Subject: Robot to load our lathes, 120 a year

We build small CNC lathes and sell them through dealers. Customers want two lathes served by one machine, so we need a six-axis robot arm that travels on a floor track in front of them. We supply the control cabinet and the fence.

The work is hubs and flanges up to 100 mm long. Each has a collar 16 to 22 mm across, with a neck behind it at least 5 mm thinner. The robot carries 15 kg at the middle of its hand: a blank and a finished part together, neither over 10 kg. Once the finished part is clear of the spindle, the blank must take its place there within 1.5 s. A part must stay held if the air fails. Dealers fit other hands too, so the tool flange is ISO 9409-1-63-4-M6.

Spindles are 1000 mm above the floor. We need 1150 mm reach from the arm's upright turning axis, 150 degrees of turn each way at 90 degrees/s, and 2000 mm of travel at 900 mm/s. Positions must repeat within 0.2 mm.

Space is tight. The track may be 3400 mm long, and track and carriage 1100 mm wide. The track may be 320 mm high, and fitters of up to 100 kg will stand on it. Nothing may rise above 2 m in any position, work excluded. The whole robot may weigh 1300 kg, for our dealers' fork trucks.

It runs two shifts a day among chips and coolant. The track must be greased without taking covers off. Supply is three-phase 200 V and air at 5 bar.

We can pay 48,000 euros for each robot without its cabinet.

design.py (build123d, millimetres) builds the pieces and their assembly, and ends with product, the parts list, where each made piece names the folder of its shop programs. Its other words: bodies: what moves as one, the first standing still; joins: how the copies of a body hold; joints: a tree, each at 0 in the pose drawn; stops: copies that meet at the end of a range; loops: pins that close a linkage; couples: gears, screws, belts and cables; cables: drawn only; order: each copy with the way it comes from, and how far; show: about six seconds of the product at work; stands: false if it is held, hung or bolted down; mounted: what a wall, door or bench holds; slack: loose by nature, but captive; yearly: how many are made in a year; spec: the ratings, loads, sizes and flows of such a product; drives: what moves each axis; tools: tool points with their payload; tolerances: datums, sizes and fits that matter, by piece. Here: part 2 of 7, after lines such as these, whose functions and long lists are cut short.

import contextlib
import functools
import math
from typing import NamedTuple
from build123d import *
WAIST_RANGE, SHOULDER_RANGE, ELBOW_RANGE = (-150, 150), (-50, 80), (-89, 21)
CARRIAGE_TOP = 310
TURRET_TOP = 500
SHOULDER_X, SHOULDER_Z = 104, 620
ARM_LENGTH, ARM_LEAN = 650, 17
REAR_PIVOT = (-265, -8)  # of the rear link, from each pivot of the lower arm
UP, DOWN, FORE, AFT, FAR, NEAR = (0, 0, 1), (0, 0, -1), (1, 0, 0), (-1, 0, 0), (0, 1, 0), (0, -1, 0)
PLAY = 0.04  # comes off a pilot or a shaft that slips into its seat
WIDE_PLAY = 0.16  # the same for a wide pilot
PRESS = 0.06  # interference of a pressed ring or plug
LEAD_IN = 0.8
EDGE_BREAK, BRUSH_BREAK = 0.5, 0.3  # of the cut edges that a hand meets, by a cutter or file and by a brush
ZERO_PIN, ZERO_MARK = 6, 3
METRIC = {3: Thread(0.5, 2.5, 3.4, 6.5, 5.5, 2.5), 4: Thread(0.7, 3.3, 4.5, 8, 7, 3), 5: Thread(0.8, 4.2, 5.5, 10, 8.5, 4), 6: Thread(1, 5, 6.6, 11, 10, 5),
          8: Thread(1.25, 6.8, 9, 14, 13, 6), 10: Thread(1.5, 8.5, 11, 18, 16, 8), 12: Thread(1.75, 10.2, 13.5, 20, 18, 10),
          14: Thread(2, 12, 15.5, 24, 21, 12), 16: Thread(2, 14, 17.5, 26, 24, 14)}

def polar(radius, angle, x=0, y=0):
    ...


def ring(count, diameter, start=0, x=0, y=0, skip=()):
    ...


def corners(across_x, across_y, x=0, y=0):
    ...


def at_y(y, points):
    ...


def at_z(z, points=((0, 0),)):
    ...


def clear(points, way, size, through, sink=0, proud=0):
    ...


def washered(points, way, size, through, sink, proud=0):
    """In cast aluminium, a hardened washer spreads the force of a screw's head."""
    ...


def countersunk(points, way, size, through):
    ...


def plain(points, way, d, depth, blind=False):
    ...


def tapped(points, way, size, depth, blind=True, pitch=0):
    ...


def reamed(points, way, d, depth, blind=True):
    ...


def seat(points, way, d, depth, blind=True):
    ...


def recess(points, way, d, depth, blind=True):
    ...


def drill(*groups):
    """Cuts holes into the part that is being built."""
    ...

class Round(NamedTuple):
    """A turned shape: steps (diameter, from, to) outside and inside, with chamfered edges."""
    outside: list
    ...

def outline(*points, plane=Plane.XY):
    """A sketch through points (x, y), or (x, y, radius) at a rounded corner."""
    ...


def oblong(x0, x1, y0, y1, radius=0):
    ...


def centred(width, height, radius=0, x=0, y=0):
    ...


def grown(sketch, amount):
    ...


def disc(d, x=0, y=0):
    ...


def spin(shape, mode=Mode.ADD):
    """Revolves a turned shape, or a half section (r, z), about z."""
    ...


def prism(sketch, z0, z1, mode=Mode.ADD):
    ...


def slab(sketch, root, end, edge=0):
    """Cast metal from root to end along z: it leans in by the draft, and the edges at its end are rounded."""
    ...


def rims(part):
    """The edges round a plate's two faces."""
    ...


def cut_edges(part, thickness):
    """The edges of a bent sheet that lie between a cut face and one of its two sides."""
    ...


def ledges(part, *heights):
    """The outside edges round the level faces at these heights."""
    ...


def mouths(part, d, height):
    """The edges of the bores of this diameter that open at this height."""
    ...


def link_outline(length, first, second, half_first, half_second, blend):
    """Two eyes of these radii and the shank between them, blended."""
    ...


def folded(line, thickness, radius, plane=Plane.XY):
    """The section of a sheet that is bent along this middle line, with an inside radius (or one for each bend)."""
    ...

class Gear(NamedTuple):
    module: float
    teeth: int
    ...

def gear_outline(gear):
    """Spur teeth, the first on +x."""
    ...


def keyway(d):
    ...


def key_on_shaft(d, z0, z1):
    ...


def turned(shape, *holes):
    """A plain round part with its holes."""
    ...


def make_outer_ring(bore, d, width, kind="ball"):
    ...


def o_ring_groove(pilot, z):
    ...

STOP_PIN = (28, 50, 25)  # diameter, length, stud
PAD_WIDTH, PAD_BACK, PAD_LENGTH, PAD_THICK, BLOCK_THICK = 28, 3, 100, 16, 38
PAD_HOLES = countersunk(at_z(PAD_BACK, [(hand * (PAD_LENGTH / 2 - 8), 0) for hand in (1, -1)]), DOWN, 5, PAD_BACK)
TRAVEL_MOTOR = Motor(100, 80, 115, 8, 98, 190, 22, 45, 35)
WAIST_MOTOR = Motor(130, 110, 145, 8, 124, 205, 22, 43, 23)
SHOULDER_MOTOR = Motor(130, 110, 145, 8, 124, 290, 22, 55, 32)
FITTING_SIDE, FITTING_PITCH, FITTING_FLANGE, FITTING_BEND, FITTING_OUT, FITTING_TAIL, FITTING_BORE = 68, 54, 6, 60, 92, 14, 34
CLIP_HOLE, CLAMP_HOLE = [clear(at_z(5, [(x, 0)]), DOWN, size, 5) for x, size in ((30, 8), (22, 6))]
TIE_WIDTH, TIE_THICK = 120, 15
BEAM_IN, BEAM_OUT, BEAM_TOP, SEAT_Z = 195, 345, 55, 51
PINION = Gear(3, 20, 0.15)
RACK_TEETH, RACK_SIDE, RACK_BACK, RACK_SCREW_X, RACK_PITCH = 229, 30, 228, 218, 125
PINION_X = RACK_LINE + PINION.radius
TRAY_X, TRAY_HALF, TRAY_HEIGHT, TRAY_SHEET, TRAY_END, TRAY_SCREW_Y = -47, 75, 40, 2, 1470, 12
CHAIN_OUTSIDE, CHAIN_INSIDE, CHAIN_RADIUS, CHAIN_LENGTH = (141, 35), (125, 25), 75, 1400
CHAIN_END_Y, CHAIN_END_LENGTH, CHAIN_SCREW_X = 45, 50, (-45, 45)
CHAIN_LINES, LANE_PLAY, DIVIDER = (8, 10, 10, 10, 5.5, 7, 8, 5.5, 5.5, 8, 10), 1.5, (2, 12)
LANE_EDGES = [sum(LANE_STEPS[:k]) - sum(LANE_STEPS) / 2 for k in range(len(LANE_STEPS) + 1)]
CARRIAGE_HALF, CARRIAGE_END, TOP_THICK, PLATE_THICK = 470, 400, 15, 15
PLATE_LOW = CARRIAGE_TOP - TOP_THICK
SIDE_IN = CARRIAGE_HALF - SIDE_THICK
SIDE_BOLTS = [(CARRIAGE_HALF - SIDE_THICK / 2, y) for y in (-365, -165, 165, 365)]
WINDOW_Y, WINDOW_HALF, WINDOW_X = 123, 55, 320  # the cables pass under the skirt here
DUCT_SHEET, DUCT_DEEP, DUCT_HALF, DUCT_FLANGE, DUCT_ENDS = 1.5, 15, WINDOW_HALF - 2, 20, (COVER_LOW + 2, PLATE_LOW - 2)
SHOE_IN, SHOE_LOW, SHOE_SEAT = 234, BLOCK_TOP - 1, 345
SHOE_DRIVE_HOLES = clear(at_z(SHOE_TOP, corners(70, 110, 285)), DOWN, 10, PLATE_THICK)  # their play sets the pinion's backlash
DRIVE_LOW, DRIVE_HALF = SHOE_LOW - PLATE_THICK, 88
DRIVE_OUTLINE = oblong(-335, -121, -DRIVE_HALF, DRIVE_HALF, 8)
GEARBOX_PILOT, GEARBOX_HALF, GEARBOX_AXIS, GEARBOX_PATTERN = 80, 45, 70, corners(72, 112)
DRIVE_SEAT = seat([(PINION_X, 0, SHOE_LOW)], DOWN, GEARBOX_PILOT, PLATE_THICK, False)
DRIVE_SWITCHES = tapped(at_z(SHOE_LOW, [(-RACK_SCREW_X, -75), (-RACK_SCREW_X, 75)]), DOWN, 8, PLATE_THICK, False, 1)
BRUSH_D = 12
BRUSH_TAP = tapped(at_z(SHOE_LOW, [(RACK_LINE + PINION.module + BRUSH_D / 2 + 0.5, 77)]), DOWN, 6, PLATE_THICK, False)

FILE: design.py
DRIVE_TAPS = [tapped(at_z(SHOE_LOW, [(-x, y) for x, y, _ in SHOE_DRIVE_HOLES.points]), DOWN, 10, PLATE_THICK, False),
              tapped(at_z(SHOE_LOW, [(PINION_X + x, y) for x, y in GEARBOX_PATTERN]), DOWN, 8, PLATE_THICK, False), DRIVE_SWITCHES, BRUSH_TAP]
ARM_SCREWS = [(x, DRIVE_LOW + PLATE_THICK / 2) for x in (-185, -155)]
DRIVE_EDGE_TAPS = tapped(at_y(-DRIVE_HALF, ARM_SCREWS), FAR, 6, 14)


def make_drive_plate():
    with BuildPart() as part:
        prism(DRIVE_OUTLINE, DRIVE_LOW, SHOE_LOW)
        drill(DRIVE_SEAT, *DRIVE_TAPS, DRIVE_EDGE_TAPS)
    return part.part


def make_rack_brush():
    """It greases the rack. Its bristles, which reach into the teeth, are drawn short of them"""
    return turned(Round([(6, -8, 0), (BRUSH_D, 0, RACK_SIDE)], [(3, -8, RACK_SIDE - 6), (0, RACK_SIDE - 6, RACK_SIDE)]))


CHAIN_LOW = TIE_THICK + TRAY_SHEET + CHAIN_OUTSIDE[1] / 2
CHAIN_Z, CHAIN_ARM_THICK, CHAIN_FLANGE_LENGTH = CHAIN_LOW + 2 * CHAIN_RADIUS, 5, 40
CHAIN_FLANGE_PATTERN = [(TRAY_X + x, CHAIN_Z - 26) for x in CHAIN_SCREW_X]
CHAIN_ARM_OUTLINE = outline((-198, DRIVE_LOW, 4), (-125, DRIVE_LOW, 10), (TRAY_X + TRAY_HALF, 140, 10), (TRAY_X + TRAY_HALF, 210, 8), (TRAY_X - TRAY_HALF, 210, 8), (-198, SHOE_LOW + 8, 8))
CHAIN_ARM_SLOT = centred(CHAIN_INSIDE[0] + 3, CHAIN_INSIDE[1] + 5, 3, TRAY_X, CHAIN_Z)
CHAIN_ARM_HOLES = clear(at_z(CHAIN_ARM_THICK, ARM_SCREWS), DOWN, 6, CHAIN_ARM_THICK)
CHAIN_FLANGE_HOLES = clear(at_z(CHAIN_ARM_THICK, CHAIN_FLANGE_PATTERN), DOWN, 5, CHAIN_ARM_THICK)
CHAIN_FLANGE_TAPS = tapped(at_z(0, CHAIN_FLANGE_PATTERN), DOWN, 5, 12, False)


def make_chain_arm():
    with BuildPart() as part:
        prism(CHAIN_ARM_OUTLINE - CHAIN_ARM_SLOT, 0, CHAIN_ARM_THICK)
        drill(CHAIN_ARM_HOLES, CHAIN_FLANGE_HOLES)
    return part.part


def make_chain_flange():
    """The energy chain's moving bracket."""
    with BuildPart() as part:
        prism(centred(*CHAIN_OUTSIDE, 2, TRAY_X, CHAIN_Z), -CHAIN_FLANGE_LENGTH, 0)
        prism(centred(CHAIN_INSIDE[0], 22, 2, TRAY_X, CHAIN_FLANGE_PATTERN[0][1]), -CHAIN_FLANGE_TAPS.depth, 0)
        prism(centred(*CHAIN_INSIDE, 1, TRAY_X, CHAIN_Z), -CHAIN_FLANGE_LENGTH, 0, Mode.SUBTRACT)
        prism(Sketch([centred(DIVIDER[0], CHAIN_OUTSIDE[1], 0, TRAY_X + x, CHAIN_Z) for x in LANE_EDGES[1:-1]]), -DIVIDER[1], 0)
        drill(CHAIN_FLANGE_TAPS)
    return part.part


PINION_TOP, PINION_WIDTH = SEAT_Z + RACK_SIDE + 1, RACK_SIDE
GEARBOX_HOLES = clear(at_z(12, GEARBOX_PATTERN), DOWN, 8, 12)
GEARBOX_TAPS = tapped(at_y(GEARBOX_HALF + 2, ring(4, TRAVEL_MOTOR.circle, 45, 0, GEARBOX_AXIS)), NEAR, 8, 14, False)
GEARBOX_SHOULDER = PINION_TOP - SHOE_LOW
GEARBOX_END = tapped(at_z(GEARBOX_SHOULDER - PINION_WIDTH + 0.5), UP, 6, 16)


def make_gearbox_case():
    face = GEARBOX_HALF + 2
    with BuildPart() as part:
        prism(oblong(-48, 48, -66, 66, 8), 0, 12)
        spin(Round([(GEARBOX_PILOT - PLAY, -10, 0), (84, 0, GEARBOX_AXIS)]))
        prism(oblong(-34, 34, -GEARBOX_HALF, face - 14, 4), GEARBOX_AXIS - 36, GEARBOX_AXIS + 36)
        extrude(Plane.XZ.offset(-face) * oblong(-50, 50, GEARBOX_AXIS - 50, GEARBOX_AXIS + 50, 6), 14)
        spin(Round([(30.1, -10, 10), (62.2, 10, 48), (40, 48, GEARBOX_AXIS)], edge=0), Mode.SUBTRACT)
        drill(GEARBOX_HOLES, GEARBOX_TAPS, recess([(0, face, GEARBOX_AXIS)], NEAR, TRAVEL_MOTOR.pilot, 4), recess([(0, face, GEARBOX_AXIS)], NEAR, 40.1, 60))
    return part.part


def make_gearbox_output():
    with BuildPart() as part:
        spin(Round([(21.98, GEARBOX_END.points[0][2], GEARBOX_SHOULDER), (30, GEARBOX_SHOULDER, 10.1), (62, 10.1, 47.9), (30, 47.9, GEARBOX_AXIS - 20.2)]))
        key_on_shaft(22, GEARBOX_SHOULDER - PINION_WIDTH + 3, GEARBOX_SHOULDER - 2)
        drill(GEARBOX_END)
    return part.part


def keyed_hub(shape, d, *holes):
    """A round part whose bore has a keyway."""
    with BuildPart() as part:
        spin(shape)
        prism(keyway(d), shape.outside[0][1], shape.outside[-1][2], Mode.SUBTRACT)
        drill(*holes)
    return part.part


def make_gearbox_input():
    return keyed_hub(Round([(40, -59.9, -10)], [(22, -59.9, -10)]), 22)


def spur(gear, width, bore):
    """A plain gear from z = 0, keyed to its shaft."""
    with BuildPart() as part:
        prism(gear_outline(gear), 0, width)
        spin(Round([(2 * gear.tip + 2, 0, width)], [(bore, 0, width)]), Mode.INTERSECT)
        prism(keyway(bore), 0, width, Mode.SUBTRACT)
    return part.part


def make_travel_pinion():
    return spur(PINION, PINION_WIDTH, 22)


BASE_BOLTS, BASE_DOWELS = ring(8, 452, 22.5), ring(2, 452, 90)
PLATE_CORNER, PLATE_STOCK = 15, 20
PLATE_OUTLINE = oblong(-CARRIAGE_HALF, CARRIAGE_HALF, -CARRIAGE_END, CARRIAGE_END, PLATE_CORNER)
PLATE_SLOT = oblong(-SIDE_IN, -SIDE_IN + 26, -WINDOW_Y - DUCT_HALF, -WINDOW_Y + DUCT_HALF, 5)
BOX_HALF, BOX_FRONT, BOX_HEIGHT, BOX_SHEET = 183, -247.5, 160, 2
BOX_PILLARS = corners(80, 2 * BOX_HALF - 24, -335)
BATTERY_AT, BATTERY_SIZE = (-400, 95), (70, 100)
BATTERY_PATTERN = corners(BATTERY_SIZE[0] - 10, BATTERY_SIZE[1] - 10)
TERMINAL_AT, TERMINAL_PATTERN = (-426, 0), [(0, -32), (0, 32)]
PLATE_HOLES = clear(at_z(CARRIAGE_TOP, [(hand * x, y) for x, y in SIDE_BOLTS for hand in (1, -1)]), DOWN, 16, TOP_THICK)
PLATE_DOWELS = reamed(at_z(CARRIAGE_TOP, BASE_DOWELS), DOWN, 10, TOP_THICK, False)
BOX_CLAMP_X = -378
DRUM_D, DRUM_SHEET, DRUM_SCREW_ANGLES = 610, 2, [a for a in range(0, 360, 45) if a != 180]
ANGLE_REACH, ANGLE_RISE = 15, 32  # of the angles that hold the hood and the foot of the drum's skirt
SKIRT_SEAT = DRUM_D / 2 - DRUM_SHEET - 0.25
CARRIAGE_EARTH = tapped(at_z(CARRIAGE_TOP, [(-390, -70)]), DOWN, 6, TOP_THICK, False)
PLATE_TAPS = [tapped(at_z(CARRIAGE_TOP, BASE_BOLTS), DOWN, 14, TOP_THICK, False), CARRIAGE_EARTH,
              tapped(at_z(CARRIAGE_TOP, [*BOX_PILLARS, (BOX_CLAMP_X + CLAMP_HOLE.points[0][0], 0)]), DOWN, 6, TOP_THICK, False),
              tapped(at_z(CARRIAGE_TOP, [(BATTERY_AT[0] + x, BATTERY_AT[1] + y) for x, y in BATTERY_PATTERN]), DOWN, 3, 8),
              tapped(at_z(CARRIAGE_TOP, [(TERMINAL_AT[0] + x, TERMINAL_AT[1] + y) for x, y in TERMINAL_PATTERN] + [polar(SKIRT_SEAT - ANGLE_REACH, a) for a in DRUM_SCREW_ANGLES]),
                     DOWN, 5, TOP_THICK, False)]


def make_carriage_plate():
    """Both faces are milled flat and parallel from thicker plate: one seats the base, and the other sets the side frames and their rail blocks to each other."""
    with BuildPart() as part:
        prism(PLATE_OUTLINE - PLATE_SLOT, PLATE_LOW, CARRIAGE_TOP)
        chamfer(rims(part), EDGE_BREAK)
        drill(PLATE_HOLES, PLATE_DOWELS, *PLATE_TAPS)
    return part.part


BOX_LINE = [(x, hand * (BOX_HALF - BOX_SHEET / 2)) for hand in (-1, 1) for x in (BOX_FRONT, BOX_SHEET / 2 - CARRIAGE_HALF)[::-hand]]
LID_OUTLINE = outline((BOX_FRONT, -BOX_HALF), (BOX_FRONT, BOX_HALF), (-CARRIAGE_HALF, BOX_HALF, 4), (-CARRIAGE_HALF, -BOX_HALF, 4)) - disc(DRUM_D + 3)
LID_HOLES = clear(at_z(BOX_SHEET, BOX_PILLARS), DOWN, 6, BOX_SHEET)
BOX_GAP, SEAL_THICK, SEAL_WIDTH, SEAL_SQUEEZE = 2, 3, 5, 1.3
ENTRY_HALF, ENTRY_HEIGHT, ENTRY_BORE, ENTRY_Z = 45, 68, 44, 29


def make_box_wall():
    with BuildPart() as part:
        prism(folded(BOX_LINE, BOX_SHEET, BOX_SHEET), BOX_GAP, BOX_HEIGHT)
    return part.part


def make_box_lid():
    with BuildPart() as part:
        prism(LID_OUTLINE, 0, BOX_SHEET)
        chamfer(rims(part), BRUSH_BREAK)
        drill(LID_HOLES)
    return part.part


def make_box_seal():
    """Foam under the wall, and against the drum, which is the box's fourth side. It is drawn as thick as it is when free."""
    band = lambda half: oblong(-CARRIAGE_HALF, 0, -half, half)
    drum, low = disc(DRUM_D - 2 * SEAL_SQUEEZE), BOX_GAP - SEAL_THICK
    floor = oblong(-CARRIAGE_HALF, 0, -BOX_HALF, BOX_HALF, 4) - oblong(SEAL_THICK - CARRIAGE_HALF, 0, SEAL_THICK - BOX_HALF, BOX_HALF - SEAL_THICK)
    with BuildPart() as part:
        prism((grown(drum, SEAL_WIDTH) - drum) & band(BOX_HALF - BOX_SHEET), low, BOX_HEIGHT)
        prism(band(BOX_HALF - BOX_SHEET - SEAL_WIDTH), BOX_GAP + SEAL_THICK, BOX_HEIGHT - SEAL_WIDTH, Mode.SUBTRACT)
        prism(band(ENTRY_HALF), low, ENTRY_HEIGHT, Mode.SUBTRACT)
        prism(floor - drum, low, BOX_GAP)
    return part.part


def make_entry_grommet():
    """It closes the skirt's notch round the harness."""
    with BuildPart() as part:
        prism(oblong(-DRUM_D / 2 - 8, 0, -ENTRY_HALF, ENTRY_HALF) - disc(DRUM_D), 0, ENTRY_HEIGHT)
        extrude(Plane.YZ * disc(ENTRY_BORE, 0, ENTRY_Z), -DRUM_D, mode=Mode.SUBTRACT)
    return part.part


TERMINAL_HOLES = clear(at_z(5, TERMINAL_PATTERN), DOWN, 5, 5)
TERMINAL_WIDTH, TERMINAL_HALF, TERMINAL_HEIGHT = 70, 26, 140


def make_harness_connector():
    """A keyed plug and socket with two rows of seven modules, on a foot."""
    with BuildPart() as part:
        prism(centred(24, 2 * TERMINAL_HALF + 24, 4), 0, TERMINAL_HOLES.depth)
        prism(centred(TERMINAL_WIDTH, 2 * TERMINAL_HALF, 3), 0, TERMINAL_HEIGHT)
        drill(TERMINAL_HOLES)
    return part.part


# A casting's function takes the stock that its machined faces have as cast.

FOOT_D, FOOT_TOP, DECK_LOW, DECK_TOP = 486, 355, 350, 372
RING_BORE, RING_D, RING_LOW, RING_TOP, RING_LIP = 310, 410, 438, 468, 6
INNER_PATTERN, OUTER_PATTERN = ring(12, 330, 15, skip=(135,)), ring(12, 390, 15)
CARRIER_PILOT, CARRIER_PATTERN = 90, ring(8, 140, 22.5)
TUBE_D, TUBE_BORE, TUBE_SEAL = 55, 48, (55, 72, 8)
# At either end the turret's pin meets one urethane buffer, and squeezes it against a second pin in the deck. The base's wall keeps the buffer from turning on that pin.
STOP_RADIUS, STOP_ANGLE = 140, WAIST_RANGE[1] + 4
BUFFER_AT, BUFFER_PAD, BUFFER_GRIP = (152, 0), 46, 0.5
STOP_BUFFER = (256, 362, 50)  # inside and outside diameter, height
BUFFER_SPAN = 180 - STOP_ANGLE - math.degrees(math.asin(STOP_PIN[0] / 2 / STOP_RADIUS))  # to each side
WAIST_ZERO = [(-120, 240)]
TUNNEL_HALF, TUNNEL_TOP = 36, 351
BASE_BORES = [seat(at_z(DECK_TOP), DOWN, CARRIER_PILOT, 5), seat(at_z(DECK_TOP - 5), DOWN, TUBE_SEAL[1], TUBE_SEAL[2]), recess(at_z(DECK_TOP), DOWN, 58, DECK_TOP - DECK_LOW, False)]
BASE_HOLES = clear(at_z(FOOT_TOP, BASE_BOLTS), DOWN, 14, FOOT_TOP - CARRIAGE_TOP)
BASE_CARRIER_HOLES = clear(at_z(DECK_LOW, CARRIER_PATTERN), UP, 12, DECK_TOP - DECK_LOW)
BASE_RING_TAPS = tapped(at_z(RING_LOW, OUTER_PATTERN), DOWN, 8, 21)
BASE_STOPS = tapped(at_z(DECK_TOP, [BUFFER_AT]), DOWN, 16, 18, False)
BASE_DRAINS = plain(at_z(DECK_TOP - 3, ring(8, 336, 22.5)), DOWN, 9, DECK_TOP - DECK_LOW - 7)  # they also take the mill's clamping screws
BASE_PINS = reamed(at_z(CARRIAGE_TOP, BASE_DOWELS), UP, 10, 17)


def base_section(stock=0):
    low, lip, foot = CARRIAGE_TOP - stock, RING_LOW + RING_LIP + stock, FOOT_D / 2
    return [(0, DECK_LOW - stock), (88 - stock / 20, DECK_LOW - stock), (88.2, DECK_LOW + 4), (180, DECK_LOW + 4, 8), (181, CARRIAGE_TOP), (181 + stock / 20, low), (foot - 1 - stock / 20, low),
            (foot - 1, CARRIAGE_TOP), (foot, FOOT_TOP), (foot - stock / 20, FOOT_TOP + stock), (213, FOOT_TOP + stock), (211, lip), (RING_D / 2 - stock, lip),
            (RING_D / 2 - 1.1 * stock, RING_LOW + stock), (186, RING_LOW + stock), (184, DECK_TOP - 3, 8), (156.15, DECK_TOP - 3), (156 - stock / 20, DECK_TOP + stock), (0, DECK_TOP + stock)]


def base_casting(stock=0):
    with BuildPart() as part:
        spin(base_section(stock))
        add(slab(disc(BUFFER_PAD, *BUFFER_AT), DECK_TOP - 5, DECK_TOP + stock))
        add(slab(oblong(-FOOT_D, -150, -TUNNEL_HALF, TUNNEL_HALF), CARRIAGE_TOP - 10, TUNNEL_TOP, 6), mode=Mode.SUBTRACT)
    return part.part


def make_base():
    with BuildPart() as part:
        add(base_casting())
        drill(*BASE_BORES, BASE_HOLES, BASE_CARRIER_HOLES, BASE_RING_TAPS, BASE_STOPS, BASE_DRAINS, BASE_PINS)
    return part.part


def make_stop_buffer():
    inside, outside, height = STOP_BUFFER
    with BuildPart() as part:
        prism((disc(outside) - disc(inside)) & outline((0, 0), *[polar(outside, hand * BUFFER_SPAN) for hand in (-1, 1)]), 0, height)
        fillet(part.edges().filter_by(Axis.Z), 3)
        drill(plain(at_z(height, [BUFFER_AT]), DOWN, STOP_PIN[0] - BUFFER_GRIP, height))
    return part.part


RING_SPLIT = (RING_BORE + RING_D) / 2
INNER_RING_TAPS = tapped(at_z(RING_TOP, INNER_PATTERN), DOWN, 8, RING_TOP - RING_LOW, False)


def make_waist_inner_ring():
    return turned(Round([(RING_SPLIT - 0.1, RING_LOW, RING_TOP)], [(RING_BORE, RING_LOW, RING_TOP)], 1), INNER_RING_TAPS)


def make_waist_outer_ring():
    return turned(Round([(RING_D - WIDE_PLAY, RING_LOW, RING_TOP)], [(RING_SPLIT, RING_LOW, RING_TOP)], 1), clear(at_z(RING_TOP, OUTER_PATTERN), DOWN, 8, RING_TOP - RING_LOW))


DRUM_LOW, DRUM_TOP, DRUM_RING_THICK = 311, 485, 12
DRUM_RING_D, DRUM_RING_BORE, DRUM_RING_TOP = DRUM_D - 2 * DRUM_SHEET - 0.2, 362, RING_TOP + DRUM_RING_THICK
DRUM_SCREW_Z = RING_TOP + DRUM_RING_THICK / 2
WAIST_SWITCH_RADIUS, WAIST_SWITCH_ANGLE = 224, 40
DRUM_RING_HOLES = countersunk(at_z(DRUM_RING_TOP, OUTER_PATTERN), DOWN, 8, DRUM_RING_THICK)
DRUM_RING_ZERO = reamed(at_z(DRUM_RING_TOP, WAIST_ZERO), DOWN, ZERO_PIN, DRUM_RING_THICK, False)
DRUM_RING_TAPS = [tapped([(*polar(DRUM_RING_D / 2, a), DRUM_SCREW_Z)], (*polar(-1, a), 0), 5, 11) for a in DRUM_SCREW_ANGLES]


def drum_ring_outline():
    """The overtravel switch finds the window when the waist has turned too far."""
    with BuildSketch() as sketch:
        Circle(DRUM_RING_D / 2)
        Circle(DRUM_RING_BORE / 2, mode=Mode.SUBTRACT)
        SlotArc(Edge.make_circle(WAIST_SWITCH_RADIUS, start_angle=WAIST_SWITCH_ANGLE + WAIST_RANGE[1] + 4, end_angle=WAIST_SWITCH_ANGLE + WAIST_RANGE[0] + 356), 20, mode=Mode.SUBTRACT)
    return sketch.face()


def make_drum_ring():
    with BuildPart() as part:
        prism(drum_ring_outline(), RING_TOP, DRUM_RING_TOP)
        drill(DRUM_RING_HOLES, DRUM_RING_ZERO, *DRUM_RING_TAPS)
    return part.part


# The skirt comes off in halves
DRUM_SEAM, DRUM_SEAM_ANGLE, DRUM_NOTCH, DRUM_NOTCH_ANGLE = 1, 35, 60, 7
DRUM_GAP = math.degrees(DRUM_SEAM / DRUM_D)
FAR_SKIRT, NEAR_SKIRT = DRUM_SEAM_ANGLE, DRUM_SEAM_ANGLE + 180


def skirt_holes(start):
    return [clear([(*polar(DRUM_D / 2, a), z) for z in (DRUM_SCREW_Z, CARRIAGE_TOP + ANGLE_RISE)], (*polar(-1, a), 0), 5, DRUM_SHEET) for a in DRUM_SCREW_ANGLES if (a - start) % 360 < 180]


def skirt_half(start, notch=None):
    with BuildPart() as part:
        prism((disc(DRUM_D) - disc(DRUM_D - 2 * DRUM_SHEET)) & outline((0, 0), *[polar(DRUM_D, start + a) for a in (DRUM_GAP, 90, 180 - DRUM_GAP)]), DRUM_LOW, DRUM_TOP)
        if notch:
            prism(notch, DRUM_LOW, DRUM_LOW + DRUM_NOTCH, Mode.SUBTRACT)
        chamfer(cut_edges(part, DRUM_SHEET), BRUSH_BREAK)
        drill(*skirt_holes(start))
    return part.part


def make_near_skirt():
    return skirt_half(NEAR_SKIRT)


def make_far_skirt():
    return skirt_half(FAR_SKIRT, outline((0, 0), polar(DRUM_D, 180 - DRUM_NOTCH_ANGLE), polar(DRUM_D, 180 + DRUM_NOTCH_ANGLE)))


CASE_D, CASE_FLANGE, CASE_LOW, CASE_FACE, CASE_SEAL_Z, CASE_TOP = 199, 250, 405, 430, 437, 445
CASE_PATTERN = ring(12, 226, skip=(120, 150))
# The roller ring alone carries the turret. It is clocked true to the reducer before its screws are tightened, and a shim is ground to the gap that is left over the reducer's case.
SHIM, SHIM_OUTLINE = 1.7, disc(CASE_FLANGE - 2) - disc(CASE_D + 1)
SHIM_HOLES = clear(at_z(SHIM, CASE_PATTERN), DOWN, 10, SHIM)
TURRET_LOW = CASE_FACE + SHIM
WHEEL_LOW, WHEEL_WIDTH, WHEEL_PILOT, WHEEL_PATTERN = 458, 20, 64, ring(6, 79)
WAIST_WHEEL, WAIST_PINION = Gear(2, 96), Gear(2, 24)
WAIST_MOTOR_ANGLE = 135
WAIST_MOTOR_AT = polar(WAIST_WHEEL.radius + WAIST_PINION.radius, WAIST_MOTOR_ANGLE)
WAIST_CASE_TAPS = tapped(at_z(CASE_FACE, CASE_PATTERN), DOWN, 10, CASE_FACE - CASE_LOW, False)
WAIST_CARRIER_TAPS = tapped(at_z(DECK_TOP, CARRIER_PATTERN), UP, 12, 22)
WAIST_INPUT_TAPS = tapped(at_z(WHEEL_LOW, WHEEL_PATTERN), DOWN, 6, 14)
WHEEL_DISH = (160, 7)
WHEEL_WEB = WHEEL_WIDTH - WHEEL_DISH[1]
WHEEL_HOLES = clear(at_z(WHEEL_WEB, WHEEL_PATTERN), DOWN, 6, WHEEL_WEB)


def make_waist_case():
    with BuildPart() as part:
        spin(Round([(CASE_D, 385, CASE_LOW), (CASE_FLANGE, CASE_LOW, CASE_FACE), (CASE_D - WIDE_PLAY, CASE_FACE, CASE_TOP)], [(160.1, 385, 440.1), (94, 440.1, CASE_TOP)], 1))
        o_ring_groove(CASE_D, CASE_SEAL_Z)
        drill(WAIST_CASE_TAPS)
    return part.part


def make_waist_shim():
    with BuildPart() as part:
        prism(SHIM_OUTLINE, 0, SHIM)
        drill(SHIM_HOLES)
    return part.part


def make_waist_carrier():
    return turned(Round([(CARRIER_PILOT - PLAY, DECK_TOP - 4, DECK_TOP), (170, DECK_TOP, 384.9), (160, 384.9, 440)], [(58, DECK_TOP - 4, 379.9), (72, 379.9, 390), (80, 390, 400), (72, 400, 440)]), WAIST_CARRIER_TAPS)


def make_waist_input():
    return turned(Round([(71.9, 380, 390.1), (79.9, 390.1, 399.9), (71.9, 399.9, 440.2), (92, 440.2, WHEEL_LOW), (WHEEL_PILOT - PLAY, WHEEL_LOW, WHEEL_LOW + 6)], [(58, 380, WHEEL_LOW + 6)]), WAIST_INPUT_TAPS)


def make_waist_wheel():
    with BuildPart() as part:
        prism(gear_outline(WAIST_WHEEL), 0, WHEEL_WIDTH)
        spin(Round([(2 * WAIST_WHEEL.tip + 2, 0, WHEEL_WIDTH)], [(WHEEL_PILOT, 0, WHEEL_WEB), (WHEEL_DISH[0], WHEEL_WEB, WHEEL_WIDTH)]), Mode.INTERSECT)
        drill(WHEEL_HOLES)
    return part.part


WAIST_PINION_WIDTH = WAIST_MOTOR.keyed + 1


def make_waist_pinion():
    return spur(WAIST_PINION, WAIST_PINION_WIDTH, WAIST_MOTOR.shaft)


ROOF_Z, FIELD_Z, RIM_LOW, TUBE_SEAT, TUBE_LIP = 483, 497, 488, 56, (62, 4)
CABLE_TUBE = Round([(TUBE_D, DECK_LOW + 4, ROOF_Z), (TUBE_SEAT + 1.5 * PRESS, ROOF_Z, TURRET_TOP - TUBE_LIP[1]), (TUBE_LIP[0] - 0.5, TURRET_TOP - TUBE_LIP[1], TURRET_TOP)],
                   [(TUBE_BORE, DECK_LOW + 4, TURRET_TOP)], 1)


def make_cable_tube():
    return turned(CABLE_TUBE)


LUG_SCREWS = [(188, 34), (188, 64), (-186, 34), (-216, 34), (-48, -70)]
LUG_DOWELS = [(-225, -60), (185, -15)]
HOOD_FRONT, HOOD_REAR = 229, -244
HOOD_ANGLES = [(HOOD_FRONT, -12, 0), (HOOD_FRONT, 150, 0), (HOOD_REAR, 80, 180), (HOOD_REAR, 130, 180)]
TURRET_PAD = outline((-247, -128, 20), (-24, -128, 20), (-24, -64, 20), (232, -64, 10), (232, 178, 25), (-247, 178, 40))
TURRET_EYES = plain(at_z(FIELD_Z, [(0, 225), (-110, -195), (110, -195)]), DOWN, 9, FIELD_Z - ROOF_Z)  # for the mill's clamping screws
TURRET_RING_HOLES = clear(at_z(TURRET_TOP, INNER_PATTERN), DOWN, 8, TURRET_TOP - RING_TOP, 14)
TURRET_CASE_HOLES = clear(at_z(TURRET_TOP, CASE_PATTERN), DOWN, 10, TURRET_TOP - TURRET_LOW, 15)
TURRET_BORES = [seat(at_z(TURRET_TOP, [WAIST_MOTOR_AT]), DOWN, WAIST_MOTOR.pilot, 4), recess(at_z(TURRET_TOP, [WAIST_MOTOR_AT]), DOWN, 56, 57),
                recess(at_z(TURRET_TOP), DOWN, *TUBE_LIP), seat(at_z(TURRET_TOP - TUBE_LIP[1]), DOWN, TUBE_SEAT, TURRET_TOP - TUBE_LIP[1] - ROOF_Z, False)]
TURRET_SWITCH = tapped(at_z(TURRET_TOP, [polar(WAIST_SWITCH_RADIUS, WAIST_SWITCH_ANGLE)]), DOWN, 8, TURRET_TOP - ROOF_Z, False, 1)
TURRET_GREASE = tapped(at_z(TURRET_TOP, [(40, 60)]), DOWN, 6, TURRET_TOP - ROOF_Z, False)
TURRET_VENT = tapped(at_z(TURRET_TOP, [(0, -48)]), DOWN, 6, TURRET_TOP - ROOF_Z, False)
TURRET_CLAMP_Y = 52
TURRET_TAPS = [tapped(at_z(TURRET_TOP, [(WAIST_MOTOR_AT[0] + x, WAIST_MOTOR_AT[1] + y) for x, y in WAIST_MOTOR.pattern]), DOWN, 8, 11),
               tapped(at_z(TURRET_TOP, LUG_SCREWS), DOWN, 12, TURRET_TOP - ROOF_Z, False),
               tapped(at_z(TURRET_TOP, [polar(-ANGLE_REACH, a, x, y) for x, y, a in HOOD_ANGLES]), DOWN, 5, 10), TURRET_SWITCH, TURRET_GREASE, TURRET_VENT,
               tapped(at_z(TURRET_TOP, [(0, TURRET_CLAMP_Y + CLAMP_HOLE.points[0][0])]), DOWN, 6, 9)]
TURRET_PINS = reamed(at_z(TURRET_TOP, LUG_DOWELS), DOWN, 10, 10)
TURRET_CHAMBER = seat(at_z(TURRET_LOW), UP, CASE_D, ROOF_Z - TURRET_LOW)
TURRET_STOP = tapped(at_z(TURRET_LOW, [(-STOP_RADIUS, 0)]), UP, 16, STOP_PIN[2] + 3)
TURRET_ZERO = reamed(at_z(FIELD_Z, WAIST_ZERO), DOWN, ZERO_PIN, FIELD_Z - ROOF_Z, False)


def turret_casting(stock=0):
    rim, pilot, low = DRUM_D / 2, (RING_BORE - WIDE_PLAY) / 2, TURRET_LOW - stock
    chamber = [(0, ROOF_Z - stock), (CASE_D / 2 - 2 * stock, ROOF_Z - stock), (CASE_D / 2 - stock, low)] if stock else [(0, low)]
    with BuildPart() as part:
        spin([*chamber, (pilot - 3 - stock / 30, low), (pilot - 2, RING_TOP - 8), (pilot + stock, RING_TOP - 6 + stock), *[(pilot, RING_TOP)] * (not stock),
              (176 - stock / 15, RING_TOP - stock), (177, ROOF_Z), (rim - 7, ROOF_Z), (rim - 5, RIM_LOW), (rim, RIM_LOW), (rim - 0.3, FIELD_Z, 4), (0, FIELD_Z)])
        add(slab(TURRET_PAD, FIELD_Z, TURRET_TOP + stock))
    return part.part


def make_turret_plate():
    with BuildPart() as part:
        add(turret_casting())
        chamfer(ledges(part, RIM_LOW, TURRET_TOP), EDGE_BREAK)
        drill(TURRET_CHAMBER, TURRET_EYES, TURRET_RING_HOLES, TURRET_CASE_HOLES, *TURRET_BORES, *TURRET_TAPS, TURRET_PINS, TURRET_STOP, TURRET_ZERO)
    return part.part


# The shoulder. Its pieces lie about its axis: x forward, y up

def from_shoulder(x, y, height):
    return x - SHOULDER_X, height - SHOULDER_Z, -y


SOLE = TURRET_TOP - SHOULDER_Z
WALL_FAR, WALL_NEAR, MOTOR_FACE, REDUCER_FACE, BOX_FACE, BOX_FLOOR = -4, 35, -7, 38, 124, 92
BRACKET_REAR, BRACKET_TOP, BOX_EDGE, BOX_TOP, LUG_TOP = -347, 122, -172, 104, SOLE + 18
SHOULDER_FLANGE, SHOULDER_PILOT, SHOULDER_PATTERN = 238, 160, ring(12, 216, 15, skip=(225,))
EAR_AT, EAR_D, EAR_FACE = (4, 138), 34, 79
TURRET_ELBOW = (-306, -82)
PIN_PILOT, SWITCH_RADIUS, SHOULDER_SWITCH_ANGLE, ELBOW_SWITCH_ANGLE = (24, 6), 34.5, 90, 168
ZERO_ON_LINK, EAR_PILOT = 60, (16, 4)
REAR_PIN_SEAT = seat([(*REAR_PIVOT, BOX_FACE)], DOWN, 40, 54, False)  # the same in the bracket and in the head's cheek
BRACKET_HOLLOW = oblong(BRACKET_REAR + 12, BOX_EDGE - 12, LUG_TOP, BOX_TOP - 12, 16)
CLAMPING_PADS = [oblong(x, x + 10, -60, 88, 4) for x in (BRACKET_REAR + 1, BOX_EDGE - 12)] + [oblong(BRACKET_REAR + 32, BOX_EDGE, BRACKET_TOP - 11, BRACKET_TOP - 1, 4), disc(12, EAR_AT[0], EAR_AT[1] + 9)]  # for the vise


def pin_holes(x, y, face, thread):
    """The seat and the thread for a link pin."""
    return [seat([(x, y, face)], DOWN, PIN_PILOT[0], PIN_PILOT[1] + 1), tapped([(x, y, face - PIN_PILOT[1] - 1)], DOWN, 12, thread - PIN_PILOT[1] - 1, False)]


def elbow_holes(x, y, face, through):
    """The way and the threads for a conduit's bend."""
    return [recess([(x, y, face)], DOWN, FITTING_BORE, through, False), tapped(at_z(face, corners(FITTING_PITCH, FITTING_PITCH, x, y)), DOWN, 6, 12)]


def switch_holes(pivot, angle, face, through):
    """The thread for a link's overtravel switch, and the way for its lead."""
    thread = tapped(at_z(face, [polar(SWITCH_RADIUS, angle, *pivot)]), DOWN, 5, 12, pitch=0.5)
    return [thread, plain(thread.points, DOWN, thread.core, through)]


def ear_holes(x, y, face, way):
    """The seat and the thread for one of the balancer's sleeves."""
    depth = EAR_PILOT[1] + 1
    return [seat([(x, y, face)], way, EAR_PILOT[0], depth), tapped([(x, y, face + way[2] * depth)], way, 10, 26)]


BRACKET_SWITCH = switch_holes(REAR_PIVOT, SHOULDER_SWITCH_ANGLE, BOX_FACE, BOX_FACE - BOX_FLOOR)
BOX_EYE = plain(at_z(BOX_FACE, corners(FITTING_PITCH, FITTING_PITCH, *TURRET_ELBOW)[:1]), DOWN, METRIC[6].core, BOX_FACE - BOX_FLOOR)  # one of the bend's holes runs through, for a clamping screw
BRACKET_NEAR = [seat(at_z(REDUCER_FACE), DOWN, SHOULDER_PILOT, 9), recess(at_z(REDUCER_FACE - 9), DOWN, 70, REDUCER_FACE - 9 - MOTOR_FACE, False),
                REAR_PIN_SEAT, BOX_EYE, *elbow_holes(*TURRET_ELBOW, BOX_FACE, BOX_FACE - BOX_FLOOR + 9),
                *ear_holes(*EAR_AT, EAR_FACE, DOWN), *BRACKET_SWITCH, reamed(at_z(BOX_FACE, [polar(ZERO_ON_LINK, 90 + ARM_LEAN, *REAR_PIVOT)]), DOWN, ZERO_PIN, 10)]
BRACKET_CASE_HOLES = clear(at_z(MOTOR_FACE, SHOULDER_PATTERN), UP, 10, REDUCER_FACE - MOTOR_FACE)
BRACKET_FAR = [seat(at_z(MOTOR_FACE), UP, SHOULDER_MOTOR.pilot, 4), tapped(at_z(MOTOR_FACE, SHOULDER_MOTOR.pattern), UP, 8, 16), BRACKET_CASE_HOLES]
BRACKET_EYES = plain(at_z(WALL_NEAR, [(-146, 85), (-146, -25)]), DOWN, 9, WALL_NEAR - WALL_FAR)  # for the mill's clamping screws
LUG_SEAT, LUG_FLOORS = LUG_TOP - 2.5, (-20, 54)  # the screws' heads lie on milled steps
INNER_LUG_STEP = oblong(BOX_EDGE + 1, -100, LUG_SEAT, LUG_SEAT + 30, 9.5)

BRACKET_LUG_HOLES = clear([from_shoulder(x, y, SHOULDER_Z + LUG_SEAT) for x, y in LUG_SCREWS], NEAR, 12, LUG_SEAT - SOLE)
BRACKET_PINS = reamed([from_shoulder(x, y, TURRET_TOP) for x, y in LUG_DOWELS], FAR, 10, 12)


def bracket_casting(stock=0):
    """Solid: a core leaves the hollow. The arch lets the cables out of the waist's tube."""
    low = SOLE - 5
    with BuildSketch() as wall:
        add(outline((BRACKET_REAR, low), (-138, low), (-138, -64, 20), (-72, -64, 20), (-72, low), (100, low), (100, 0), (0, BRACKET_TOP), (BRACKET_REAR, BRACKET_TOP, 30)))
        Circle(BRACKET_TOP)
        add(oblong(EAR_AT[0] - EAR_D / 2 - 1, EAR_AT[0] + EAR_D / 2 + 1, 100, EAR_AT[1] + EAR_D / 2 + 1, EAR_D / 2))
    with BuildPart() as part:
        add(slab(wall.face(), WALL_FAR, WALL_NEAR))
        add(slab(outline((BRACKET_REAR, low), (BOX_EDGE, low), (BOX_EDGE, BOX_TOP, 12), (BRACKET_REAR, BOX_TOP, 30)), WALL_FAR, BOX_FACE + stock))
        add(slab(oblong(BOX_EDGE - 20, -138, low, LUG_TOP + 1), WALL_FAR, 90))
        add(slab(disc(EAR_D, *EAR_AT), WALL_NEAR, EAR_FACE + stock))
        for root, end in ((WALL_NEAR, REDUCER_FACE + stock), (WALL_FAR, MOTOR_FACE - stock)):
            add(slab(disc(SHOULDER_FLANGE), root, end))
        add([slab(pad, WALL_FAR, MOTOR_FACE - stock) for pad in CLAMPING_PADS])
        add(slab(oblong(68, 100, low, LUG_TOP), WALL_FAR, -80, 3))
        add(slab(oblong(-336, -274, low, LUG_TOP), WALL_FAR, -50, 3))
    return part.part


def bracket_core():
    return slab(BRACKET_HOLLOW, WALL_FAR, BOX_FLOOR, 8) - slab(disc(60, *REAR_PIVOT), BOX_FLOOR + 1, BOX_FACE - REAR_PIN_SEAT.depth)


def make_shoulder_bracket():
    with BuildPart() as part:
        add(bracket_casting())
        chamfer(ledges(part, BOX_FACE, EAR_FACE, REDUCER_FACE), EDGE_BREAK)
        add(bracket_core(), mode=Mode.SUBTRACT)
        split(bisect_by=Plane((0, SOLE, 0), z_dir=FAR))
        prism(oblong(BRACKET_REAR, BRACKET_TOP, LUG_SEAT, 0), -BOX_FACE, LUG_FLOORS[0], Mode.SUBTRACT)
        prism(INNER_LUG_STEP, LUG_FLOORS[1], BOX_FACE, Mode.SUBTRACT)
        drill(*BRACKET_NEAR, *BRACKET_FAR, BRACKET_EYES, BRACKET_LUG_HOLES, BRACKET_PINS)
    return part.part


class Cycloid(NamedTuple):
    """A cycloidal reducer: its case's flange stands on z = 0, and its output faces +z."""
    flange: float
    thick: float
    body: float
    pilot: float
    pattern: list
    screw: int
    length: float
    output: float
    spigot: float
    output_pattern: list
    output_screw: int
    gear_from: float  # where the motor shaft's shoulder stands
    keyed: float  # how far that shaft reaches into the input gear

    @property
    def draw_hole(self):
        """A screw in the shaft's end draws the input gear against the shoulder."""
        through = INPUT_END - self.gear_from - self.keyed - 0.5
        return clear(at_z(INPUT_END), DOWN, 6, through, through - 10)

    @property
    def case_taps(self):
        grease = [tapped([(hand * self.body / 2, 0, self.length - 35)], (-hand, 0, 0), 6, 8) for hand in (1, -1) if self.flange > self.body]
        return [tapped(at_z(0, self.pattern), UP, self.screw, self.thick - 4), *grease]

    @property
    def output_taps(self):
        return tapped(at_z(self.length, self.output_pattern), DOWN, self.output_screw, 2 * self.output_screw)

    @property
    def pin(self):
        return reamed([(15 - self.output / 2, 0, self.length)], DOWN, 10, 10)

    def pin_hole(self, face):
        """In the arm that the pin clocks."""
        return reamed([(*self.pin.points[0][:2], face)], UP, self.pin.d, 12)


PILOT_SEAL_Z, INPUT_END = -4, 39.9


def make_cycloid_case(r):
    body = [(r.flange, 0, r.thick), (r.body, r.thick, r.length - 4)] if r.flange > r.body else [(r.body, 0, r.length - 4)]
    with BuildPart() as part:
        spin(Round([(r.pilot - WIDE_PLAY, -8, 0), *body], [(36, -8, 4), (r.output + 6.1, 4, r.length - 12), (r.output + 0.1, r.length - 12, r.length - 4)], 1.5))
        o_ring_groove(r.pilot, PILOT_SEAL_Z)
        drill(*r.case_taps)
    return part.part


def make_cycloid_output(r):
    return turned(Round([(r.output + 6, 4.1, r.length - 12.1), (r.output, r.length - 12.1, r.length), (r.spigot - PLAY, r.length, r.length + 5)],
                        [(34.1, 4.1, 40), (0, 40, r.length + 5)], 1), r.output_taps, r.pin)


def make_cycloid_input(r):
    floor = INPUT_END - r.draw_hole.depth
    with BuildPart() as part:
        spin(Round([(34, r.gear_from, INPUT_END)], [(22, r.gear_from, floor), (0, floor, INPUT_END)]))
        prism(keyway(22), r.gear_from, floor, Mode.SUBTRACT)
        drill(r.draw_hole)
    return part.part


ARM_FACE, ARM_PATTERN = 137, ring(8, 105, 22.5)
SHOULDER_REDUCER = Cycloid(SHOULDER_FLANGE, 22, 216, SHOULDER_PILOT, SHOULDER_PATTERN, 10, ARM_FACE - REDUCER_FACE, 170, 60, ARM_PATTERN, 14,
                           MOTOR_FACE + SHOULDER_MOTOR.reach - SHOULDER_MOTOR.keyed - REDUCER_FACE, SHOULDER_MOTOR.keyed)

HOOD_SHEET, HOOD_NEAR, HOOD_FAR, HOOD_TOP, HOOD_SCREW_Z = 2, 60, -173, BRACKET_TOP + 1, TURRET_TOP + ANGLE_RISE
HOOD_X = [HOOD_REAR - SHOULDER_X, HOOD_FRONT - SHOULDER_X]
HOOD_BENDS = (30, HOOD_TOP)
HOOD_LINE = [(HOOD_X[0] - HOOD_SHEET / 2, SOLE + 1), (HOOD_X[0] - HOOD_SHEET / 2, HOOD_TOP + HOOD_SHEET / 2), (HOOD_X[1] + HOOD_SHEET / 2, HOOD_TOP + HOOD_SHEET / 2),
             (HOOD_X[1] + HOOD_SHEET / 2, SOLE + 1)]
HOOD_NOTCH = (EAR_AT[0] - 21, EAR_AT[0] + 21, WALL_FAR - 3)
HOOD_HOLES = [clear([from_shoulder(x + hand * HOOD_SHEET, y, HOOD_SCREW_Z) for x, y, _ in HOOD_ANGLES if x * hand > 0], (-hand, 0, 0), 5, HOOD_SHEET) for hand in (1, -1)]
CUP_D, CUP_LENGTH, CUP_CORNER = 162, 155, 28
HOOD_END_OUTLINE = outline((HOOD_X[0] - 1, SOLE + 1), (HOOD_X[1] + 1, SOLE + 1), (HOOD_X[1] + 1, HOOD_TOP + 1, HOOD_BENDS[1] + 1), (HOOD_X[0] - 1, HOOD_TOP + 1, HOOD_BENDS[0] + 1)) - disc(CUP_D - 6)


def make_hood():
    with BuildPart() as part:
        prism(folded(HOOD_LINE, HOOD_SHEET, HOOD_BENDS), HOOD_FAR, HOOD_NEAR)
        prism(oblong(*HOOD_NOTCH[:2], 0, 2 * HOOD_TOP), HOOD_NOTCH[2], HOOD_NEAR, Mode.SUBTRACT)
        chamfer(cut_edges(part, HOOD_SHEET), BRUSH_BREAK)
        drill(*HOOD_HOLES)
    return part.part


def make_hood_end():
    with BuildPart() as part:
        prism(HOOD_END_OUTLINE, 0, HOOD_SHEET)
        chamfer(rims(part), BRUSH_BREAK)
    return part.part


def make_motor_cup():
    r, t = CUP_D / 2, HOOD_SHEET
    with BuildPart() as part:
        spin([(0, -t), (r, -t, CUP_CORNER), (r, CUP_LENGTH - t), (r - t, CUP_LENGTH - t), (r - t, 0, CUP_CORNER - t), (0, 0)])
    return part.part


ANGLE_SHEET, ANGLE_HALF = 5, 12
ANGLE_LINE = [(-ANGLE_REACH - 8, ANGLE_SHEET / 2), (-ANGLE_SHEET / 2, ANGLE_SHEET / 2), (-ANGLE_SHEET / 2, ANGLE_RISE + 10)]
ANGLE_HOLE = clear([(-ANGLE_REACH, 0, ANGLE_SHEET)], DOWN, 5, ANGLE_SHEET)
ANGLE_TAP = tapped([(0, 0, ANGLE_RISE)], AFT, 5, ANGLE_SHEET, False)


def make_hood_angle():
    with BuildPart() as part:
        extrude(folded(ANGLE_LINE, ANGLE_SHEET, ANGLE_SHEET, Plane.XZ), ANGLE_HALF, both=True)
        drill(ANGLE_HOLE, ANGLE_TAP)
    return part.part


# The two parallelograms. Each link lies along x from its first pivot.

# Both main pivots
PIVOT_FLANGE, PIVOT_SUNK, PIVOT_PATTERN = 102, 9, ring(6, 86, 30)
PIVOT_SEAL, PIVOT_BEARING, PIVOT_GAP = (65, 80, 7), (60, 85, 17), 8
EYE_FROM, BEARING_FROM, EYE_TO = 4, 12, 58
BEARING_Z = [BEARING_FROM, BEARING_FROM + PIVOT_BEARING[2] + PIVOT_GAP]
NUT_Z, NUT_THREAD, NUT_WIDTH = BEARING_Z[1] + PIVOT_BEARING[2], 55, 11
CUP_SET_BACK, CAP_NIP = 3, 0.2  # ISO 355: the cups are 14 wide. The cap stands off the eye, and so clamps them and their spacer against its shoulder
CAGE_ROOM = (82, 4)  # diameter and depth that the rollers and cage of a 32912 need beside the narrow face of its cup
CUPS_FROM, CUPS_TO, CAP_Z = BEARING_FROM + CUP_SET_BACK, NUT_Z - CUP_SET_BACK, EYE_TO + CAP_NIP
PIVOT_SHAFT = Round([(PIVOT_FLANGE - WIDE_PLAY, -PIVOT_SUNK, 2), (PIVOT_SEAL[0], 2, BEARING_FROM), (PIVOT_BEARING[0], BEARING_FROM, NUT_Z - 1), (NUT_THREAD - 3, NUT_Z - 1, NUT_Z + 3),
                     (NUT_THREAD, NUT_Z + 3, NUT_Z + NUT_WIDTH + 1)], [(36, -PIVOT_SUNK, NUT_Z + NUT_WIDTH + 1)], LEAD_IN)
PIVOT_HOLES = clear(at_z(2, PIVOT_PATTERN), DOWN, 6, PIVOT_SUNK + 2, 6.5)
PIVOT_SPACER = Round([(PIVOT_BEARING[1] - 0.1, 0, PIVOT_GAP)], [(77, 0, PIVOT_GAP)])
CAP_D, CAP_THICK, CAP_PATTERN = 112, 11, ring(4, 99, 45)
CAP_TIP = CUPS_TO - CAP_Z
PIVOT_CAP = Round([(PIVOT_BEARING[1] - WIDE_PLAY, CAP_TIP, 0), (CAP_D, 0, CAP_THICK)],
                  [(CAGE_ROOM[0], CAP_TIP, CAP_TIP + CAGE_ROOM[1]), (78, CAP_TIP + CAGE_ROOM[1], CAP_THICK - 2), (0, CAP_THICK - 2, CAP_THICK)], 0.4)
CAP_HOLES = clear(at_z(CAP_THICK, CAP_PATTERN), DOWN, 5, CAP_THICK, 5.5)


def make_pivot_shaft():
    return turned(PIVOT_SHAFT, PIVOT_HOLES)


def make_pivot_spacer():
    return turned(PIVOT_SPACER)


def make_pivot_cap():
    return turned(PIVOT_CAP, CAP_HOLES)


def make_pivot_cup():
    with BuildPart() as part:
        add(make_outer_ring(*PIVOT_BEARING, "taper"))
        spin(Round([(PIVOT_BEARING[1], CUP_SET_BACK, PIVOT_BEARING[2] + 1)], edge=0.3), Mode.INTERSECT)
    return part.part


def make_lock_nut():
    with BuildPart() as part:
        spin(Round([(67, 0, 2), (75, 2, NUT_WIDTH)], [(NUT_THREAD, 0, NUT_WIDTH)]))
        with PolarLocations(37.5, 4):
            Box(6, 7, 3 * NUT_WIDTH, mode=Mode.SUBTRACT)
    return part.part


def shaft_seat(x, y, face, way):
    """Where a pivot shaft is screwed on."""
    floor = face + way[2] * PIVOT_SUNK
    return [seat([(x, y, face)], way, PIVOT_FLANGE, PIVOT_SUNK), tapped(at_z(floor, [(x + u, y + v) for u, v in PIVOT_PATTERN]), way, 6, 13)]


def pivot_eye(x, y, cap_face, way):
    """The bearings' seat, the cap's threads and the cage's room from one side, and the seal's seat from the other."""
    back = tuple(-c for c in way)
    return [seat([(x, y, cap_face)], way, PIVOT_BEARING[1], EYE_TO - CUPS_FROM), tapped(at_z(cap_face, [(x + u, y + v) for u, v in CAP_PATTERN]), way, 5, 12),
            recess([(x, y, cap_face + way[2] * (EYE_TO - CUPS_FROM))], way, *CAGE_ROOM),
            seat([(x, y, cap_face + way[2] * (EYE_TO - EYE_FROM))], back, PIVOT_SEAL[1], CUPS_FROM - EYE_FROM, False)]


LINK_FROM, LINK_THICK, LINK_HALF, NEEDLE_BEARING = 16, 32, 21, (30, 47, 31)
LINK_MIDDLE, NEEDLE_Z = LINK_FROM + LINK_THICK / 2, LINK_FROM + 1
PAD_FACE = 63.5


class Stops(NamedTuple):
    """Two degrees past each end of its range, an eye of the link meets a pad in the arm's flank. They are"""
    pad: str
    along: tuple
    thick: float
    far: float  # the arm's far face
    middle: float  # the link's middle plane
    top: float

    @property
    def floor(self):
        return PAD_FACE - self.thick

    @property
    def recesses(self):
        return [oblong(x - PAD_LENGTH / 2 - 11, x + PAD_LENGTH / 2 + 11, self.floor, PAD_FACE + 22, 10) for x in self.along]

    @property
    def taps(self):
        return tapped([(x + p[0], self.floor, self.middle) for x in self.along for p in PAD_HOLES.points], NEAR, 5, 8.5)

    def cut(self):
        prism(Sketch(self.recesses), self.far, self.top, Mode.SUBTRACT)
        drill(self.taps)


# The shoulder's blocks yield 16 mm, nearly four degrees, before any metal meets. That takes an overrun at full speed and load, 200 J, with under 30 kN.
ARM_STOPS = Stops("Stop block", (250, 400), BLOCK_THICK, ARM_FACE, BOX_FACE + LINK_MIDDLE, BOX_FACE + 57)
FLANK_RELIEF, RELIEF_TOP = (-70, 520, 64), ARM_STOPS.middle + LINK_THICK / 2 + 3  # the link folds into it
ARM_FAR, ARM_NEAR, ARM_WALL, ARM_EDGE = ARM_FACE + 2, 255, 9, 14
ARM_HUB, ARM_TOP, ARM_HALVES = 90, 62, (74, 61)
BALANCER_ON_ARM, CORE_PLUG, HUB_PLUG = 430, (52, 7), (62, 8)
ARM_EAR_AT = (BALANCER_ON_ARM, -12)  # ahead of the arm's middle, so that the balancer's eye clears the head while the blocks yield
ARM_ROOMS = [(68, BALANCER_ON_ARM - 16), (BALANCER_ON_ARM + 16, ARM_LENGTH - 62)]
ARM_PLUGS = seat(at_z(ARM_FACE, [(sum(room) / 2, y) for room, y in zip(ARM_ROOMS, (-22, -14))]), UP, CORE_PLUG[0], ARM_WALL + 2, False)
ARM_HOLES = washered(at_z(ARM_NEAR, ARM_PATTERN), DOWN, SHOULDER_REDUCER.output_screw, ARM_NEAR - ARM_FACE, 21)
HUB_ROOM, HUB_WALL, STOP_BACKING = 72, 18, 15
ARM_NEAR_HOLES = [ARM_HOLES, seat(at_z(ARM_NEAR), DOWN, HUB_PLUG[0], HUB_WALL, False)]
ARM_FAR_HOLES = [seat(at_z(ARM_FACE), UP, SHOULDER_REDUCER.spigot, HUB_WALL, False), *shaft_seat(ARM_LENGTH, 0, ARM_FACE, UP), *ear_holes(*ARM_EAR_AT, ARM_FACE, UP), ARM_PLUGS,
                 SHOULDER_REDUCER.pin_hole(ARM_FACE)]


def arm_casting(stock=0):
    with BuildPart() as part:
        add(slab(link_outline(ARM_LENGTH, ARM_HUB, ARM_TOP, *ARM_HALVES, 120), ARM_FAR, ARM_NEAR, ARM_EDGE))
        for d, x, y in [(2 * ARM_HUB - 8, 0, 0), (2 * ARM_TOP - 8, ARM_LENGTH, 0), (34, *ARM_EAR_AT), *[(CORE_PLUG[0] + 16, *p[:2]) for p in ARM_PLUGS.points]]:
            add(slab(disc(d, x, y), ARM_FAR, ARM_FACE - stock))
    return part.part


def arm_cores():
    half = lambda x: ARM_HALVES[0] + (ARM_HALVES[1] - ARM_HALVES[0]) * x / ARM_LENGTH - ARM_WALL
    low, high = [slab(outline((a, -half(a), 14), (b, -half(b), 14), (b, half(b), 14), (a, half(a), 14)), ARM_FAR + ARM_WALL, ARM_NEAR - ARM_WALL, ARM_EDGE - ARM_WALL) for a, b in ARM_ROOMS]
    nose = slab(oblong(ARM_LENGTH - 130, ARM_LENGTH + 50, -48, 48, 47), ARM_FACE + 32, ARM_NEAR - ARM_WALL - 2, 8)
    recesses = Sketch(ARM_STOPS.recesses).bounding_box()
    backing = [slab(oblong(recesses.min.X - 12, recesses.max.X + 12, ARM_STOPS.floor - STOP_BACKING, ARM_HUB, 22), ARM_FAR, ARM_STOPS.top + ARM_WALL, 6),
               slab(oblong(FLANK_RELIEF[0], FLANK_RELIEF[1] - 60, FLANK_RELIEF[2] - ARM_WALL, ARM_HUB, 10), ARM_FAR, RELIEF_TOP + ARM_WALL, 4)]
    return [low - backing, high + nose - backing, slab(disc(HUB_ROOM), ARM_FACE + HUB_WALL, ARM_NEAR - HUB_WALL, 4)]


def make_lower_arm():
    with BuildPart() as part:
        add(arm_casting())
        chamfer(ledges(part, ARM_FAR), EDGE_BREAK)
        add(arm_cores(), mode=Mode.SUBTRACT)
        drill(*ARM_NEAR_HOLES, *ARM_FAR_HOLES)
        prism(oblong(*FLANK_RELIEF, ARM_HUB + 1), ARM_FACE, RELIEF_TOP, Mode.SUBTRACT)
        ARM_STOPS.cut()
        chamfer([e for e in ledges(part, ARM_FACE, RELIEF_TOP, ARM_STOPS.top) if e.length > ARM_WALL], EDGE_BREAK)
        for mouth in (oblong(ARM_HUB, *FLANK_RELIEF[1:], ARM_HUB), *ARM_STOPS.recesses):
            extrude(Plane.XY.offset(ARM_FAR) * grown(mouth, EDGE_BREAK), EDGE_BREAK, dir=UP, taper=45, mode=Mode.SUBTRACT)
        chamfer(mouths(part, ARM_HOLES.sink_d, ARM_NEAR), EDGE_BREAK)
    return part.part


PLUG_OVERSIZE = 0.2  # DIN 443
